We build controls for packaging and assembly machines and need a 60 mm configurable stack light that shows a machine's state across the hall.
Our technicians change colours and their order on site, often at the top of a ladder.

1. The standard column shows blue, yellow and red, from the bottom up. The same parts must also build columns of up to five tiers.
2. Any colour works at any level, with nothing to set. The site wiring is one common and one core per tier, always in the same order.
3. Tiers are exchanged by hand, without tools and without touching the wiring. Push stays within 60 N, and any turning within 2 N m.
4. Machine vibration must not loosen the column.
5. It mounts on the male 1/2-14 NPT end (ASME B1.20.1) of a conduit, which also brings in the cable.
6. Nothing is wider than 66 mm. The three-tier column is at most 270 mm tall and weighs at most 300 g.
7. Each colour shows at least 40 mm of lit height and is visible from all sides.
8. Supply is 24 V AC or DC, in either polarity. A tier draws at most 50 mA, so that a controller output can drive it directly.
9. Cores of up to 1.0 mm² are connected on site.
10. Protection is IP65, at -10 to +40 °C. The column is washed with soapy water.
11. The three-tier column survives a brief sideways push of 25 N at its top, from any direction.
12. We need 20,000 three-tier columns a year. The aim is a factory cost of 20 euros each.

The designer's answer:

**What the column has to carry**

1. **The side push sizes the lowest joint.** The column is 243 mm tall, and the lowest joint bears at 58.5 mm. The moment there is 25 N x 185 mm = 4.6 N m. The conduit thread sees 25 N x 243 mm = 6.1 N m. The load listed in design.py is harsher: 30 N on the cap's collar gives 30 N x 176 mm = 5.3 N m at the lowest joint, about 15% more.

2. **The lit height sets the tier.** At a pitch of 58.5 mm, about 45 mm of plain lens shows between one collar and the next. Three tiers, the base and a 13.5 mm cap make 243 mm.

**A joint that opens at any level**

3. **Each tier locks to the one below by a 30° twist.** A central tie rod would be strong, but each number of tiers needs its own rod, and every exchange opens the whole column. A screw thread has no fixed end angle, and in a turn of over 60° each contact would cross its neighbour's pad. In 30° a contact wipes only 7 mm.

4. **Three lugs carry the joint.** They stand on a 47 mm spigot, 50 mm across. One is 12 mm wide and the others 10 mm, so the joint closes in one position only. If one lug takes the whole push, it carries 4.6 N m / 50 mm = 92 N. The 2.5 mm rim behind it sees 92 x 2.1 / 10.4 + 92 / 25 = 22 MPa, where PC yields at about 60 MPa. The seal's preload and the sharp corner at the rim's foot come on top, so the push test must confirm it; if the rim cracks, that corner needs a radius. Lugs and ledges slope at 2°, so the turn draws the joint down without end play.

5. **The grooved half is a separate lock ring.** Ledges moulded into the collar would need a collapsing core in both the lens and cap tools. They would also leave a 47.4 mm bore, which the 49.2 mm contact board could not pass. One ring design serves all four sockets, and its grooves open upward, so a plain two-plate mould forms it. It is laser-welded in after the lamp, and clamps the contact board.

6. **Sprung cams resist vibration.** Three tongues, cut free from the spigot's rim, are about 15 mm long, 2.4 mm thick and 3.9 mm high. Each bends 0.7 mm: 3 x 2300 x 4.5 x 0.7 / 15³ = 6 N. The cams relax at both ends of the turn, so the tongues do not creep.

**Keeping the jet out**

7. **An O-ring surrounds every joint.** A 50 x 2 mm ring lies round each spigot. The socket's 15° flare leads it in and leaves 1.52 to 1.68 mm for the 2 mm cord, a squeeze of 16 to 24%. The deck's edge stands 0.9 mm beyond the groove's floor, to hold the ring when a tier is pulled off. EPDM suits the temperatures and soapy water.

**Any colour at any level**

8. **Six lines run up the column:** a common and five signals. Coded modules or switches would need setting. Instead, each contact board feeds its own lamp from line 1 and moves the other signals down one place. Terminal 1 therefore always lights the lowest tier.

9. **Sprung wires make the connections.** Plug pins cannot follow the twist. Each 0.9 mm phosphor bronze wire rises through the deck and slopes to a crest, which presses on a gold pad above, or on the cap's rib, with an estimated 1 N or more. A guard ring ends 0.4 mm below the crest's working height, so a finger cannot flatten it.

10. **An upright LED board lights each lens.** At 24 V, 50 mA is only 1.2 W, too little for a filament lamp to show across a hall. Each face of the 24 x 48.5 mm board has a string of six LEDs, some of them shining over the edges, and a bridge rectifier accepts AC or either polarity. On AC the bare strings would draw higher peaks, and blue might pass 50 mA, so a current regulator caps each string at 19.5 mA. Three tiers take 2.8 W, or 2.8 / 3 / 24 = 39 mA each on DC. The lens is diffusing PC.

**The conduit end**

11. **The base is two pieces.** The 48 mm terminal board cannot enter through the neck. The housing is therefore open below and closes on a conduit adapter, with a fifth O-ring squeezed from 2 to 1.5 mm. One screw alone would see at most 5.3 N m / 46 mm = 115 N from the side push.

12. **The conduit adapter is die-cast aluminium,** so that its thread can have the standard's effective length of 13.6 mm. In a plastic neck that length would allow 5.5 / 16 = 0.34 mm of widening on 21 mm, or 1.6%, too much lasting strain; PC can also crack in contact with sealants. A stop at 10 mm would protect plastic, but a pipe one turn small, as the standard allows, would meet it barely hand-tight. The thread runs 14 mm, and the shoulder behind it keeps the pipe off the grommet. The neck's wall is 3.3 mm. The installation sheet limits tightening to 20 N m. At a friction of 0.15, that puts 20,000 / (0.15 x 10.5) / 6.28 / 28 = 72 MPa into the 8.1 mm engaged by hand, about half the alloy's yield stress. The side push adds 6100 / 1428 = 4 MPa in the neck.

**Making 20,000 columns**

- Lens, cap, housing and ring are injection moulded and the adapter is die-cast, with 0.8° draft on their main outer walls. The cost aim calls for one lens tool for all three colours.
- Lens and housing need slides for the O-ring groove, lugs and tongues. The gap at each tongue's end widens so that its slide draws clear.
- The adapter's O-ring seat is turned. A thin black dip paint protects the casting, and the thread is milled last, so that it stays to size. A tap's lead would strike the shoulder before the thread had its full length.
- Contacts are CNC-bent in one plane, then gilded over nickel. Lamp clips are blanked flat from bronze strip and tinned.
- Boards are 1.6 mm FR4. The three LED boards share one copper pattern.
- Bought: five O-rings, a blind grommet, six 2.9 x 9.5 mm screws, terminal blocks and electronic components.

**Order of assembly**

1. Screw the terminal board under the housing's deck. Drop in six contacts and solder them against a gauge plate.
2. Fit the grommet and O-rings. Set the housing on the adapter, rib in notch, and drive three screws down its wells.
3. Solder clips, LED board and six contact wires to each contact board. Wash and test.
4. Push this unit up into its lens. Its three unevenly spaced ears seat one way only.
5. Press in and weld the lock rings, also in the cap. Fit the O-rings.
6. Twist on blue, yellow, red and the cap. Light each tier.

**Check against the brief**

1. Colours and five tiers: met by six lines. On five tiers a 25 N push would put about 150 N on one lug; that is outside the stated load and needs its own test.
2. Any order, nothing to set: met.
3. Exchange by hand: no tools and no rewiring, met. Push (estimated 40 N) and turn (1.3 N m): to be tested.
4. Vibration: to be tested. The cams alone let go at an estimated 0.55 N m; seal friction adds to that.
5. Conduit: thread form, taper and length met, with 14 mm against 13.6 mm. The installer's sealant must close this joint.
6. Size and mass: met, at 60 mm, 243 mm and 266 g.
7. Lit height: met, about 45 mm. All-round light: to be tested; the weakest direction may get half the direct light of the strongest.
8. Supply: met. The regulators hold a tier to 2 x 19.5 = 39 mA on DC and at the peaks of AC. They dim blue on AC, so its brightness must be tested there.
9. Cores: met; the terminals take 1.5 mm². Nothing in the base clamps the cable, so the conduit must support it.
10. IP65, temperature and washing: to be tested. Solvents are ruled out, as they attack PC.
11. Side push: to be tested; the calculation gives 22 MPa at the lowest lug's rim. A lasting load should stay below 15 N.
12. Volume: the processes suit it. Cost: not costed; the shared lens tool, common lock ring and single LED copper pattern serve it, while the cast adapter with its milled thread costs more than a moulded one.

One more trade-off remains: a failed lamp means replacing its whole tier. Pad wear is still open: the thin immersion gold on the pads limits how often a tier can be exchanged. The buyer has to say how many exchanges to expect, and if the pads do not last that many in a wear test, they need hard gold plating.

design.py (build123d, millimetres) builds the pieces and their assembly, and ends with product, the parts list, where each made piece names the folder of its shop programs. Its other words: bodies: what moves as one, the first standing still; joins: how the copies of a body hold; joints: a tree, each at 0 in the pose drawn; flexible: thin and springy; stops: copies that meet at the end of a range; followers: pushed along until they touch; order: each copy with the way it comes from, and how far; show: about six seconds of the product at work; stands: false if it is held, hung or bolted down; mounted: what a wall, door or bench holds; limbs: a latch, tab or flap that bends as part of its piece; yearly: how many are made in a year; spec: the ratings, loads, sizes and flows of such a product.

FILE: design.py
"""Modular 60 mm stack light: a base for 1/2 inch conduit, three twist-lock LED modules and a cap."""
from math import atan2, degrees, radians, sin, tan

from build123d import *


# Outside
collar_r, band_h, slope_h = 30, 10, 2.7
ribs, rib_gap, rib_depth = 180, 0.9, 0.3
lens_r, tier = 27.5, 58.5  # the lens wall tapers by its draft
cap_h, cap_top_r = 13.5, 26.5
base_r, base_h, edge_break = 29.5, 22, 0.4
flange_z, flange_t = 29.5, 2
neck_r, neck_h = 14, 22
stack_z = 54
colours = {"Blue": "#12528c", "Yellow": "#dede0c", "Red": "#b4160f"}
wall, draft = 2.5, 0.8
lean = tan(radians(draft))

# Seal and twist lock; heights count from the lower rim of the collar or cap
ring_bore, ring_cord = 50, 2
mouth_r, flare_r, flare_h = 27.1, 27.8, 2.7  # the flare leads the O-ring in and bears on it, which preloads the lugs
seal_r, shoulder_r, shoulder_z, gland_h = 25.6, 26.85, 0.9, 2.6
keeper_r, deck_z, deck_t = 26.5, 4.5, 2  # the deck's edge is the upper wall of the O-ring's groove
spigot_r, rim_r, rim_z = 23.5, 21, 9.4
twist, play, lead_in, entry = 30, 0.2, 0.5, 0.8
lugs = {60: 10, 180: 12, 300: 10}  # angle and width; the wide one keys the joint
lug_r, lug_z = 25, 7
ramp = 2  # lugs and ledges rise by this angle, so that the turn draws the lock ring down on the deck
tongues, tongue_arc, tongue_end, slit = (0, 120, 240), 38, 1.2, 1
tongue_gap, gap_flare = 3.3, 35  # the gap at a tongue's end widens, so that its slide draws clear
cam_h, cam_l, cam_tip, cam_flank = 0.9, 3, 0.3, 65
key_w, key_angle = 2, 130
locked_angle, mark_w, mark_l, mark_depth = 75, 2.1, 8, 0.3  # alignment marks, at the back
land_r, groove_r, cam_r, tongue_z = spigot_r + play, lug_r + play, spigot_r + cam_h, deck_z + slit

# Contacts
poles, wire_d, wire_bend, tail = 6, 0.9, 1.8, 1.2
shank_r, crest_r, crest_angle, tip_z = 19, 13.5, 50, 1
shank_hole, tip_hole, guard_r, rib_t = 1.2, 2, 11.8, 1.5
funnel_h, funnel_angle = 1.4, 35
pad_z, board_t, contact_board_r, pinch = 9.8, 1.6, 24.6, 0.04
ear_r, ear_centre_r, ear_angles = 3, 22.8, (10, 115, 250)  # uneven, so that the board seats one way only
seat_z, crest_z, lock_r = pad_z + board_t, pad_z - wire_d / 2 - wire_bend, mouth_r - pad_z * lean
arm = Vector(crest_r, 0).rotate(Axis.Z, -crest_angle) - Vector(shank_r, 0)
arm_angle, reach = degrees(atan2(arm.Y, arm.X)), arm.length + wire_bend
arm_slope = degrees(atan2(crest_z - deck_z, arm.length - wire_bend))

# Lamp
clip_x, clip_t, clip_w, clip_h, clip_floor = 8, 0.5, 4.8, 6.5, 2
clip_pin, clip_pitch, clip_notch = 0.8, 2.8, 1
led_board_w, led_board_h = 24, 48.5
guide_x, guide_r, guide_l = 8, 1.5, 7
ceiling_z = tier + deck_z - deck_t

# Base
npt_d, npt_pitch, npt_taper = 21.34, 25.4 / 14, 1 / 16  # 1/2-14 NPT to ASME B1.20.1
npt_l, throat_r = 14, 8.2  # the standard's effective 13.6 mm fits in; the shoulder keeps the pipe off the grommet
passage_r, lip_z, lip_t, base_bore_r = 6, 16.5, 1.6, 26.4
grommet_r, grommet_bore_r, grommet_t, grommet_gap, grommet_skin = 8, 4, 2, 1.5, 0.8
screw_d, screw_l, screw_r = 2.9, 9.5, 17.5
boss_r, post_r, pilot_d, pilot_l, clear_d = 3, 3.8, 2.55, 9.5, 3.2
well_r, well_wall, well_floor, well_angle, post_z = 2.9, 1.5, 2, 23, 37
index_r, index_w, index_angle, index_z = 22.5, 1.5, 105, 35  # the rib that keys terminal board and adapter
terminal_board_r, terminal_z, cable_hole = 24, 45, 9
block_r, block_pitch, block_hole = 9.5, 3.5, 1.2  # three two-way screw blocks for 1.5 mm2
housing_z, standoff_angle = flange_z + flange_t, well_angle + 60
wire_foot_z, base_foot_z = pad_z - tail - tier, terminal_z - tail - stack_z

ON_END = (Align.CENTER, Align.CENTER, Align.MIN)


def radial(angle, z):
    """A level plane whose x points outward at that angle."""
    return Plane.XY.offset(z).rotated((0, 0, angle))


def turned(r, angle):
    return Vector(r, 0).rotate(Axis.Z, angle)


def ramp_plane(angle):
    """The slope on which a lug and its ledge meet."""
    return Plane(radial(angle, lug_z).location * Rot(X=ramp))


def cam_plan(gap):
    """A detent's cam seen from above, or with a gap its notch; the steep flank resists unlocking."""
    root_r, depth = spigot_r - 0.1, cam_h + 0.1
    return [(cam_r + gap, -cam_tip - gap), (cam_r + gap, cam_tip + gap), (root_r, tongue_end + gap),
            (root_r, -cam_tip - gap - depth / tan(radians(cam_flank)))]


def mark(angle, r, top_z, length):
    """A sunk line that runs out at the top of a wall."""
    with BuildPart() as line:
        with BuildSketch(radial(angle, top_z)):
            with Locations((r - mark_depth, 0)):
                Rectangle(1, mark_w, align=(Align.MIN, Align.CENTER))
        extrude(amount=length, dir=turned(lean, angle) - Vector(0, 0, 1))
    return line.part


def collar_mark():
    return mark(locked_angle, collar_r - rib_depth, band_h + 1, band_h + 2)


def spigot_marks(r, top_z):
    """The collar above goes on with its mark over the short line, and is locked over the long one."""
    return [mark(locked_angle, r, top_z, mark_l), mark(locked_angle + twist, r, top_z, mark_l / 2)]


def grip_groove():
    """The V groove between two ribs."""
    with BuildPart() as groove:
        with BuildSketch(Plane.XY.offset(-1)):
            Polygon((collar_r - rib_depth, 0), (collar_r + rib_depth, -rib_gap), (collar_r + rib_depth, rib_gap), align=None)
        extrude(amount=band_h + 2, dir=(-lean, 0, 1))
    return groove.part


def socket(depth):
    """The room in a collar: mouth for the O-ring, keyed seat for the lock ring, and a pocket above it."""
    pocket_r = contact_board_r + play
    with BuildPart() as room:
        with BuildSketch(Plane.XZ):
            Polygon((0, 0), (flare_r, 0), (mouth_r - flare_h * lean, flare_h), (lock_r, pad_z), (pocket_r, pad_z),
                    (pocket_r - (depth - pad_z) * lean, depth), (0, depth), align=None)
        revolve(axis=Axis.Z)
        with BuildSketch(radial(key_angle, lug_z + play)):
            with Locations((mouth_r, 0)):
                Rectangle(key_w, key_w)
        extrude(amount=pad_z - lug_z - play, mode=Mode.SUBTRACT)
    return room.part


def spigot():
    """The top of the base and of each lens: O-ring groove, deck, and a rim with lugs and detent tongues."""
    rise, under, keeper_z = rim_z - deck_z, deck_z - deck_t, shoulder_z + gland_h
    slit_l = spigot_r * sin(radians(tongue_arc)) + tongue_end + slit / 2
    with BuildPart() as top:
        for angle, width in lugs.items():
            with BuildSketch(radial(angle, deck_z)) as plan:
                with Locations((rim_r - 1, 0)):
                    Rectangle(lug_r, width, align=(Align.MIN, Align.CENTER))
            with BuildPart() as lug:
                extrude(plan.sketch, amount=rise)
                split(bisect_by=ramp_plane(angle))
                chamfer(lug.edges().filter_by(Axis((0, 0, 0), turned(1, angle))).group_by(Axis.Z)[-1], entry)
        with BuildSketch(Plane.XZ) as tips:
            Polygon((0, 0), (lug_r + lug_z * lean, 0), (lug_r - (rim_z - lug_z) * lean, rim_z), (0, rim_z), align=None)
            chamfer(tips.vertices().group_by(Axis.Y)[-1].sort_by(Axis.X)[-1], entry)
        revolve(axis=Axis.Z, mode=Mode.INTERSECT)
        with BuildSketch(Plane.XZ) as section:
            Polygon((0, under), (rim_r, under), (seal_r - wall, shoulder_z), (seal_r, shoulder_z), (seal_r, keeper_z),
                    (keeper_r, keeper_z), (keeper_r, deck_z), (spigot_r, deck_z), (spigot_r - rise * lean, rim_z), (0, rim_z), align=None)
            chamfer(section.vertices().group_by(Axis.Y)[-1].sort_by(Axis.X)[-1], entry)
        revolve(axis=Axis.Z)
        with BuildPart():
            with BuildSketch(Plane.XY.offset(tongue_z)):
                for angle in tongues:
                    Polygon(*cam_plan(0), rotation=angle, align=None)
            extrude(amount=rise)
            with Locations((0, 0, tongue_z)):
                Cone(spigot_r + cam_l, spigot_r, cam_l, align=ON_END, mode=Mode.INTERSECT)
        with Locations((0, 0, deck_z)):
            Cone(rim_r, rim_r + rise * lean, rise, align=ON_END, mode=Mode.SUBTRACT)
        for angle in tongues:
            with BuildSketch(Plane.YZ.rotated((0, 0, angle - tongue_arc))):
                with Locations((0, deck_z)):
                    SlotOverall(slit_l, slit, align=Align.MIN)
            extrude(amount=collar_r, mode=Mode.SUBTRACT)
            with BuildSketch(radial(angle, deck_z)):
                corner = Vector(rim_r - 1, tongue_end + tongue_gap)
                Polygon((corner.X, tongue_end), (collar_r, tongue_end), corner + turned(rise, gap_flare), corner, align=None)
            extrude(amount=rise, mode=Mode.SUBTRACT)
        with BuildSketch(Plane.XZ):  # ring that keeps a finger from overbending the contacts
            with Locations((guard_r, deck_z + rise / 2)):
                Trapezoid(rib_t, rise, 88)
        revolve(axis=Axis.Z)
    return top.part


def contact_slot():
    """A contact's head rises through the funnel, and the slot then guides its shank and tip."""
    with BuildPart() as slot:
        with BuildSketch(Plane.XY.offset(funnel_h)) as plan:
            SlotCenterPoint((reach / 2, 0), (0, 0), shank_hole)
        extrude(amount=deck_t)
        extrude(plan.sketch, amount=-funnel_h, taper=-funnel_angle)
    return slot.part


def make_lens():
    top_z, groove, slot = tier + shoulder_z, grip_groove(), contact_slot()
    with BuildPart() as lens:
        with BuildSketch(Plane.XZ) as section:
            Polygon((lens_r - wall, 0), (collar_r, 0), (collar_r - band_h * lean, band_h), (lens_r, band_h + slope_h),
                    (shoulder_r, top_z), (seal_r - wall, top_z), (shoulder_r - wall - 0.1, top_z - wall), align=None)
            fillet(section.vertices().filter_by_position(Axis.Y, band_h + 1, tier), 1.5)
        revolve(axis=Axis.Z)
        add([socket(seat_z), collar_mark(), *spigot_marks(shoulder_r, top_z)], mode=Mode.SUBTRACT)
        with Locations(*(turned(ear_centre_r, angle) for angle in ear_angles)):  # seats for the contact board's ears
            Cylinder(ear_r + play, seat_z + play, align=ON_END, mode=Mode.SUBTRACT)
        with Locations(*(Pos(Z=seat_z - pinch) * Pos(turned(ear_centre_r + ear_r - lead_in, angle)) for angle in ear_angles)):
            Cone(play, lead_in, play + pinch, align=ON_END)  # pips, which the lock ring crushes the ears against
        with Locations((0, 0, tier)):
            add(spigot())
        with Locations((0, 0, ceiling_z)), PolarLocations(shank_r, poles):
            add(slot, rotation=(0, 0, arm_angle), mode=Mode.SUBTRACT)
        with Locations((0, 0, ceiling_z - guide_l)):  # pins that steady the LED board
            with GridLocations(2 * guide_x, board_t + play + 2 * guide_r, 2, 2):
                Cone(guide_r / 2, guide_r, guide_l, align=ON_END)
        with PolarLocations(0, ribs):
            add(groove, mode=Mode.SUBTRACT)
    return lens.part


def make_cap():
    depth, groove = cap_h - wall, grip_groove()
    with BuildPart() as cap:
        with BuildSketch(Plane.XZ) as section:
            Polygon((0, 0), (collar_r, 0), (collar_r - band_h * lean, band_h), (cap_top_r, cap_h), (0, cap_h), align=None)
            fillet(section.vertices().group_by(Axis.Y)[-1].sort_by(Axis.X)[-1], 2)
        revolve(axis=Axis.Z)
        add(socket(depth), mode=Mode.SUBTRACT)
        fillet(cap.edges().filter_by_position(Axis.Z, depth - play, depth + play), 1)
        add(collar_mark(), mode=Mode.SUBTRACT)
        with BuildSketch(Plane.XZ):  # ring rib on which the top contacts bear
            with Locations((crest_r, (pad_z + depth) / 2)):
                Trapezoid(rib_t, depth - pad_z, 88, rotation=180)
        revolve(axis=Axis.Z)
        with PolarLocations(0, ribs):
            add(groove, mode=Mode.SUBTRACT)
    return cap.part


def make_lock_ring():
    # The female half of the bayonet is welded into the collar, not moulded there on a collapsing core
    with BuildPart() as ring:
        with BuildSketch(Plane.XZ) as section:
            Polygon((land_r, deck_z), (lock_r + (pad_z - deck_z) * lean, deck_z), (lock_r, pad_z), (land_r, pad_z), align=None)
            chamfer(section.vertices().group_by(Axis.Y)[0].sort_by(Axis.X)[0], entry)
        revolve(axis=Axis.Z)
        for angle, width in lugs.items():
            with BuildPart(mode=Mode.SUBTRACT):  # groove over the rising ledge
                with BuildSketch(radial(angle, deck_z)):
                    Polygon((0, 0), turned(2 * collar_r, -twist), (2 * collar_r, width / 2), (0, width / 2), align=None)
                    Circle(groove_r, mode=Mode.INTERSECT)
                extrude(amount=pad_z)
                split(bisect_by=ramp_plane(angle))
            with BuildSketch(radial(angle - twist, deck_z + entry)) as slot:  # entry slot with a flared mouth
                with Locations((rim_r, -width / 2)):
                    Rectangle(lug_r, width + 2 * play, align=Align.MIN)
                Circle(groove_r, mode=Mode.INTERSECT)
            extrude(amount=pad_z, mode=Mode.SUBTRACT)
            extrude(slot.sketch, amount=-entry, taper=-45, mode=Mode.SUBTRACT)
            ledge_start = radial(angle - twist, lug_z).from_local_coords((land_r, width / 2 + 2 * play))
            chamfer(ring.edges().filter_by(Axis.Z, reverse=True).filter_by(GeomType.LINE).sort_by_distance(ledge_start)[0], lead_in)
        for angle in tongues:
            with BuildSketch(radial(angle, 0)):  # a cam's track, ramp and notch
                Polygon((0, 0), turned(collar_r, -twist - 4), turned(spigot_r + play / 2, -1.5), align=None)
                Circle(cam_r + play, mode=Mode.INTERSECT)
                Polygon(*cam_plan(play / 4), align=None)
            extrude(amount=pad_z, mode=Mode.SUBTRACT)
        with BuildSketch(radial(key_angle, lug_z)):
            with Locations((mouth_r, 0)):
                Rectangle(key_w + play, key_w + play)
        extrude(amount=pad_z, mode=Mode.SUBTRACT)
    return ring.part


def index_rib(gap):
    """The housing's key rib seen from above, or with a gap the notch for it."""
    with BuildSketch() as rib:
        with Locations(turned((index_r + mouth_r) / 2, index_angle)):
            SlotOverall(mouth_r - index_r + 2 * gap, index_w + 2 * gap, rotation=index_angle)
    return rib.sketch


def make_base_housing():
    """Its origin lies at the rim of the first collar."""
    foot, under = housing_z - stack_z, deck_z - deck_t
    top = foot + base_h
    well_h, boss_h = stack_z + deck_z - post_z - well_floor, stack_z + under - terminal_z - board_t
    with BuildPart() as housing:
        with BuildSketch(Plane.XZ) as section:
            Polygon((mouth_r, foot), (base_r, foot), (base_r - base_h * lean, top), (shoulder_r + 0.05, top), (shoulder_r, shoulder_z),
                    (seal_r - wall, shoulder_z), (shoulder_r - wall, top - 2), (base_bore_r - base_h * lean, top - 3),
                    (base_bore_r, foot + gland_h), (mouth_r, foot + gland_h), align=None)
            chamfer(section.vertices().group_by(Axis.Y)[0].sort_by(Axis.X)[0], lead_in)
            fillet(section.vertices().filter_by_position(Axis.Y, top - 4, top - 1), 1)
        revolve(axis=Axis.Z)
        add(spigot_marks(base_r - base_h * lean, top), mode=Mode.SUBTRACT)
        extrude(Pos(Z=index_z - stack_z) * index_rib(0), amount=stack_z + top - index_z, taper=-draft)
        add(spigot())
        Cylinder(guard_r - rib_t / 2, 2 * deck_z, mode=Mode.SUBTRACT)  # window over the terminals
        with PolarLocations(shank_r, poles):
            Hole(shank_hole / 2)
            with Locations(turned(reach, arm_angle)):
                Hole(tip_hole / 2)
        with BuildSketch(Plane.XY.offset(post_z - stack_z)):  # wells for the screws into the adapter
            with PolarLocations(screw_r, 3, well_angle):
                Circle(well_r + well_wall)
        extrude(amount=well_h + well_floor - deck_t, taper=-draft)
        with PolarLocations(screw_r, 3, well_angle), Locations((0, 0, deck_z - well_h)):
            Cone(well_r, well_r + well_h * lean, well_h, align=ON_END, mode=Mode.SUBTRACT)
            Hole(clear_d / 2, well_floor)
        with PolarLocations(screw_r, 3, standoff_angle), Locations((0, 0, under - boss_h)):  # for the board
            Cone(boss_r, boss_r + boss_h * lean, boss_h, align=ON_END)
            Cone(pilot_d / 2, pilot_d / 2 - (boss_h + deck_t) * lean, boss_h + deck_t, align=ON_END, mode=Mode.SUBTRACT)
    return housing.part


def make_conduit_adapter():
    floor_z, spigot_z, post_h = lip_z + lip_t, housing_z + 5, post_z - neck_h
    with BuildPart() as adapter:
        with PolarLocations(screw_r, 3, well_angle), Locations((0, 0, neck_h)):  # screw posts
            Cone(post_r + post_h * lean, post_r, post_h, align=ON_END)
        with BuildSketch(Plane.XZ):  # the posts end in the sloping floor
            Polygon((neck_r, 0), (seal_r, 0), (seal_r, flange_z + 1), (neck_r, neck_h + 1), align=None)
        revolve(axis=Axis.Z, mode=Mode.SUBTRACT)
        with BuildSketch(Plane.XZ) as section:
            Polygon((npt_d / 2, 0), (neck_r, 0), (neck_r + neck_h * lean, neck_h), (seal_r, flange_z), (base_r, flange_z),
                    (base_r, housing_z), (seal_r, housing_z), (seal_r, housing_z + gland_h), (seal_r - lead_in, spigot_z),
                    (seal_r - 2, spigot_z), (seal_r - 2.1, housing_z), (neck_r - 2, neck_h + 1.2), (grommet_r + 2, floor_z),
                    (passage_r, floor_z), (passage_r, lip_z), (throat_r - 0.05, lip_z), (throat_r, npt_l),
                    ((npt_d - npt_l * npt_taper) / 2, npt_l), align=None)
            chamfer(section.vertices().group_by(Axis.X)[-1] + section.vertices().group_by(Axis.Y)[0], edge_break)
            bends = [(neck_r, neck_h), (seal_r, flange_z), (seal_r - 2, housing_z), (neck_r - 2, neck_h + 1), (grommet_r + 2, floor_z)]
            fillet([section.vertices().sort_by_distance(bend)[0] for bend in bends], 1.5)
        revolve(axis=Axis.Z)
        with PolarLocations(screw_r, 3, well_angle), Locations((0, 0, post_z - pilot_l)):
            Cone(pilot_d / 2 - pilot_l * lean, pilot_d / 2, pilot_l, align=ON_END, mode=Mode.SUBTRACT)
        extrude(Pos(Z=index_z - play) * index_rib(play), amount=post_z - index_z, mode=Mode.SUBTRACT)
    return adapter.part


def spring_contact(foot_z):
    """A shank that rises through the deck, an arm that slopes up to a crest, and a tip that the deck guides."""
    heel_z = deck_z + wire_bend * tan(radians(45 - arm_slope / 2))
    with BuildPart() as contact:
        with BuildLine(Plane.XZ) as path:
            FilletPolyline((0, foot_z), (0, heel_z), (reach, heel_z + reach * tan(radians(arm_slope))), (reach, tip_z), radius=wire_bend)
        with BuildSketch(Plane.XY.offset(foot_z)):
            Circle(wire_d / 2)
        sweep(path=path.wire())
    return contact.part


def make_contact_wire():
    return spring_contact(wire_foot_z)


def make_base_contact():
    return spring_contact(base_foot_z)


def make_contact_board():
    """Closes a module below, and carries the pads for the contacts of the part under it."""
    with BuildPart() as board:
        with BuildSketch() as outline:
            Circle(contact_board_r)
            with Locations(*(turned(ear_centre_r, angle) for angle in ear_angles)):
                Circle(ear_r)
            fillet(outline.vertices(), 1)
        extrude(amount=board_t)
        with PolarLocations(shank_r, poles):
            Hole(shank_hole / 2)
        with GridLocations(2 * clip_x, clip_pitch, 2, 2):
            Hole(shank_hole / 2)
    return board.part


def make_led_board():
    """Stands upright in the lens, with its notches astride the clips; its LEDs shine to all four sides."""
    with BuildPart() as board:
        with BuildSketch():
            RectangleRounded(led_board_w, led_board_h, 1, align=(Align.CENTER, Align.MIN))
            with GridLocations(2 * clip_x, 0, 2, 1):
                SlotOverall(2 * clip_floor + clip_notch / 2, clip_notch, rotation=90, mode=Mode.SUBTRACT)
        extrude(amount=board_t)
    return board.part


def make_terminal_board():
    """The cable rises through its middle; the terminals stand round it, with their screws under the deck's window."""
    notch = 2 * (well_r + well_wall + lead_in)
    with BuildPart() as board:
        with BuildSketch():
            Circle(terminal_board_r)
            with PolarLocations(screw_r + well_r, 3, well_angle):
                SlotOverall(notch + 2 * well_r, notch, mode=Mode.SUBTRACT)
            add(index_rib(lead_in), mode=Mode.SUBTRACT)
        extrude(amount=board_t)
        Hole(cable_hole / 2)
        with PolarLocations(screw_r, 3, standoff_angle):
            Hole(clear_d / 2)
        with PolarLocations(shank_r, poles):
            Hole(shank_hole / 2)
        with PolarLocations(block_r, 3, standoff_angle), GridLocations(0, block_pitch, 1, 2):
            Hole(block_hole / 2)
    return board.part


def clip_outline():
    """A fork for the LED board's edge, on two solder pins."""
    jaw, inner, outer, foot = (board_t + play / 4) / 2, (clip_pitch - clip_pin) / 2, (clip_pitch + clip_pin) / 2, -board_t - tail
    half = [(inner, 0), (inner, foot), (outer, foot), (outer, 0), (clip_w / 2, 0), (clip_w / 2, clip_h),
            (jaw + lead_in, clip_h), (jaw, clip_h - 1), (jaw, clip_floor)]
    return half + [(-x, y) for x, y in reversed(half)]


def make_lamp_clip():
    with BuildPart() as clip:
        with BuildSketch() as blank:
            Polygon(*clip_outline(), align=None)
            fillet(blank.vertices(), clip_t / 2)
        extrude(amount=clip_t)
    return clip.part


def make_o_ring():
    """Stretched a little, as it lies in its gland."""
    with BuildPart() as ring:
        Torus((seal_r + mouth_r) / 2, ring_cord / 2)
    return ring.part


def make_grommet():
    """Its skin closes the cable entry until the installer pierces it."""
    with BuildPart() as grommet:
        with Locations((0, 0, (grommet_gap + grommet_t) / 2), (0, 0, -(grommet_gap + grommet_t) / 2)):
            Cylinder(grommet_r, grommet_t)
        fillet(grommet.edges(), 0.8)
        Cylinder(passage_r, grommet_gap)
        with Locations((0, 0, grommet_skin)):
            Cylinder(grommet_bore_r, grommet_gap + 2 * grommet_t, mode=Mode.SUBTRACT)
    return grommet.part


def make_screw():
    with BuildPart() as screw:
        with BuildSketch(Plane.XZ):
            Polygon((0, -screw_l), (0.3, -screw_l), (screw_d / 2, 2.3 - screw_l), (screw_d / 2, 0), (2.75, 0), (2.75, 1.4),
                    (1.8, 2.4), (0, 2.4), align=None)
        revolve(axis=Axis.Z)
    return screw.part


levels = [stack_z + n * tier for n in range(len(colours) + 1)]

if __name__ == "__main__":
    lens, lock_ring, ring, screw = make_lens(), make_lock_ring(), make_o_ring(), make_screw()
    wire, base_contact = make_contact_wire(), make_base_contact()
    contact_board, led_board, clip = make_contact_board(), make_led_board(), make_lamp_clip()
    shanks = [place * Rot(Z=arm_angle) for place in PolarLocations(shank_r, poles)]
    assembly = Compound(children=[
        Location((0, 0, 0)) * make_conduit_adapter(),  # Conduit adapter-1
        Location((0, 0, lip_z + lip_t / 2)) * make_grommet(),  # Grommet-1
        Location((0, 0, stack_z)) * make_base_housing(),  # Base housing-1
        Location((0, 0, terminal_z)) * make_terminal_board(),  # Terminal board-1
        *[Pos(Z=stack_z) * place * base_contact for place in shanks],  # Base contact
        *[Pos(Z=terminal_z) * place * Rot(X=180) * screw for place in PolarLocations(screw_r, 3, standoff_angle)],  # Board screw
        *[Pos(Z=post_z + well_floor) * place * screw for place in PolarLocations(screw_r, 3, well_angle)],  # Base screw
        Location((0, 0, levels[0])) * lens,  # Blue lens-1
        Location((0, 0, levels[1])) * lens,  # Yellow lens-1
        Location((0, 0, levels[2])) * lens,  # Red lens-1
        Location((0, 0, levels[3])) * make_cap(),  # Cap-1
        *[Pos(Z=z) * lock_ring for z in levels],  # Lock ring
        *[Pos(Z=z + pad_z) * contact_board for z in levels[:-1]],  # Contact board
        *[Pos(x - clip_t / 2, 0, z + seat_z) * Plane.YZ.location * clip for z in levels[:-1] for x in (-clip_x, clip_x)],  # Lamp clip
        Location((0, board_t / 2, levels[0] + seat_z), (90, 0, 0)) * led_board,  # Blue LED board-1
        Location((0, board_t / 2, levels[1] + seat_z), (90, 0, 0)) * led_board,  # Yellow LED board-1
        Location((0, board_t / 2, levels[2] + seat_z), (90, 0, 0)) * led_board,  # Red LED board-1
        *[Pos(Z=z) * place * wire for z in levels[1:] for place in shanks],  # Contact wire
        *[Pos(Z=z + gland_h / 2) * ring for z in [housing_z, *(z + shoulder_z for z in levels)]],  # O-ring
    ])


def copies(name, count, group=0):
    return [f"{name}-{group * count + n + 1}" for n in range(count)]


def tongue_box(angle, z):
    """The room that a detent tongue takes, from its root to its free end."""
    plan = [turned(r, angle + along) for r in (rim_r - 0.1, cam_r + 0.1) for along in (3 - tongue_arc, -twist, 0, 3.4)]
    return [[pick(p.X for p in plan), pick(p.Y for p in plan), z + height] for pick, height in ((min, tongue_z - play), (max, pad_z))]


UP, DOWN, BLACK = [0, 0, 1], [0, 0, -1], "#2e2e2e plastic"
names = ["base", *(colour.lower() for colour in colours), "cap"]
shells = ["Base housing-1", *(f"{colour} lens-1" for colour in colours), "Cap-1"]

bodies = {"base": ["Conduit adapter-1"]}
# All contacts are soldered with their crests on a gauge plate, which sets their height
joins = [[contact, "Terminal board-1", "solder"] for contact in copies("Base contact", poles)]
joints, stops, limbs, followers = [], [], [], []
order = [
    {"put": ["Conduit adapter-1"]},
    {"put": ["Grommet-1", "O-ring-1"], "from": UP, "travel": 20},
    {"group": "base", "steps": [
        {"put": ["Base housing-1"]},
        {"put": ["Terminal board-1"], "from": DOWN, "travel": 30},
        {"put": copies("Board screw", 3), "from": DOWN, "travel": 30},
        {"put": copies("Base contact", poles), "from": UP, "travel": 25},
        {"put": ["O-ring-2"], "from": UP, "travel": 15}]},
    {"put": ["@base"], "from": UP, "travel": 20},
    {"put": copies("Base screw", 3), "from": UP, "travel": 40}]

for n, z in enumerate(levels):
    name, below, shell, lock = names[n + 1], shells[n], shells[n + 1], f"Lock ring-{n + 1}"
    bodies[name] = [shell, lock]
    joins += [[lock, shell, "weld"]]  # by laser, through the clear ring onto the infrared absorber that is printed on its top
    steps = [{"put": [shell]}, {"put": [lock], "from": DOWN, "travel": 15}]
    if name != "cap":
        disc, lamp, seal = f"Contact board-{n + 1}", f"{name.title()} LED board-1", f"O-ring-{n + 3}"
        clips, wires = copies("Lamp clip", 2, n), copies("Contact wire", poles, n)
        bodies[name] += [disc, lamp, seal, *clips, *wires]
        joins += [[part, disc, "solder"] for part in clips + wires] + [[part, lamp, "solder"] for part in clips]
        order += [{"group": f"{name} lamp", "steps": [  # soldered in an open jig, washed and tested before it goes into the lens
            {"put": [disc]}, {"put": clips, "from": UP, "travel": 10}, {"put": [lamp], "from": UP, "travel": 10},
            {"put": wires, "from": UP, "travel": 10}]}]
        steps[1:1] = [{"put": [f"@{name} lamp"], "from": DOWN, "travel": 75}]
        steps += [{"put": [seal], "from": UP, "travel": 15}]
    order += [{"group": name, "steps": steps},
              {"put": [f"@{name}"], "turn": {"at": [0, 0, z], "axis": UP, "angle": twist}, "from": UP, "travel": 20}]

    turn, up = f"{name} lock", tier if n else 0
    # A bayonet: at the far end of the turn the part also lifts off
    joints += [{"name": turn, "type": "hinge", "on": names[n], "moves": name, "at": [0, 0, z], "axis": UP,
                "range": [0, twist], "holds_by": [below, lock]}]
    stops += [{"joint": turn, "at": end, "between": [lock, below]} for end in (0, twist)]
    for k, angle in enumerate(tongues, 1):
        detent, root = f"{name} detent {k}", turned((rim_r + spigot_r) / 2, angle - tongue_arc)
        limbs += [{"name": detent, "of": below, "at": [root.X, root.Y, up + tongue_z], "axis": UP, "range": [0, 3.2],
                   "box": tongue_box(angle, up)}]
        followers += [{"joint": detent, "between": [detent, lock], "toward": -1}]

product = {
    "name": "Modular 60 mm stack light",
    "yearly": 20000,
    "pieces": {
        "Conduit adapter": {"folder": "conduit_adapter", "material": "die-cast aluminium", "finish": "black paint"},
        "Base housing": {"folder": "base_housing", "material": "PC", "finish": BLACK},
        **{f"{colour} lens": {"folder": "lens", "material": "PC", "finish": f"{tint} translucent plastic"}
           for colour, tint in colours.items()},  # a light-diffusing grade
        "Cap": {"folder": "cap", "material": "PC", "finish": BLACK},
        "Lock ring": {"folder": "lock_ring", "material": "PC", "finish": "clear"},
        "Terminal board": {"folder": "terminal_board", "material": "FR4", "finish": "green"},
        "Contact board": {"folder": "contact_board", "material": "FR4", "finish": "white"},
        **{f"{colour} LED board": {"folder": f"{colour.lower()}_led_board", "material": "FR4", "finish": "white"} for colour in colours},
        "Base contact": {"folder": "base_contact", "material": "phosphor bronze", "finish": "gold", "flexible": True},
        "Contact wire": {"folder": "contact_wire", "material": "phosphor bronze", "finish": "gold", "flexible": True},
        "Lamp clip": {"folder": "lamp_clip", "material": "phosphor bronze", "finish": "tin"},
        "O-ring": {"bought": f"ORING {ring_bore}x{ring_cord}", "material": "rubber EPDM"},  # 50 Shore A, with silicone grease
        "Grommet": {"bought": "rubber grommet, blind, for a 12 mm hole, 12 x 8, 1.5 mm panel", "material": "rubber",
                    "finish": "black rubber", "grams": 1, "flexible": True},
        "Board screw": {"bought": f"TAPPING {screw_d}x{screw_l}"},
        "Base screw": {"bought": f"TAPPING {screw_d}x{screw_l}"}},
    "bodies": bodies, "joins": joins, "joints": joints, "stops": stops, "limbs": limbs, "followers": followers, "order": order,
    "show": [{"move": {f"{name} lock": twist for name in names[1:]}, "seconds": 1},
             *({"move": {f"{name} lock": 0}, "seconds": 0.5} for name in names[1:]), {"light": True, "seconds": 3}],
    "stands": False, "mounted": ["Conduit adapter-1"],
    "spec": {"volts": 24, "watts": 2.8, "ip": 65, "size": [2 * collar_r, 2 * collar_r, levels[-1] + cap_h], "grams": 266,
             "mates": [["Conduit adapter-1", "NPT 1/2"]],
             "loads": [{"on": "Cap-1", "newtons": 30, "way": [1, 0, 0], "at": [-collar_r, 0, levels[-1] + band_h / 2]}]},
}
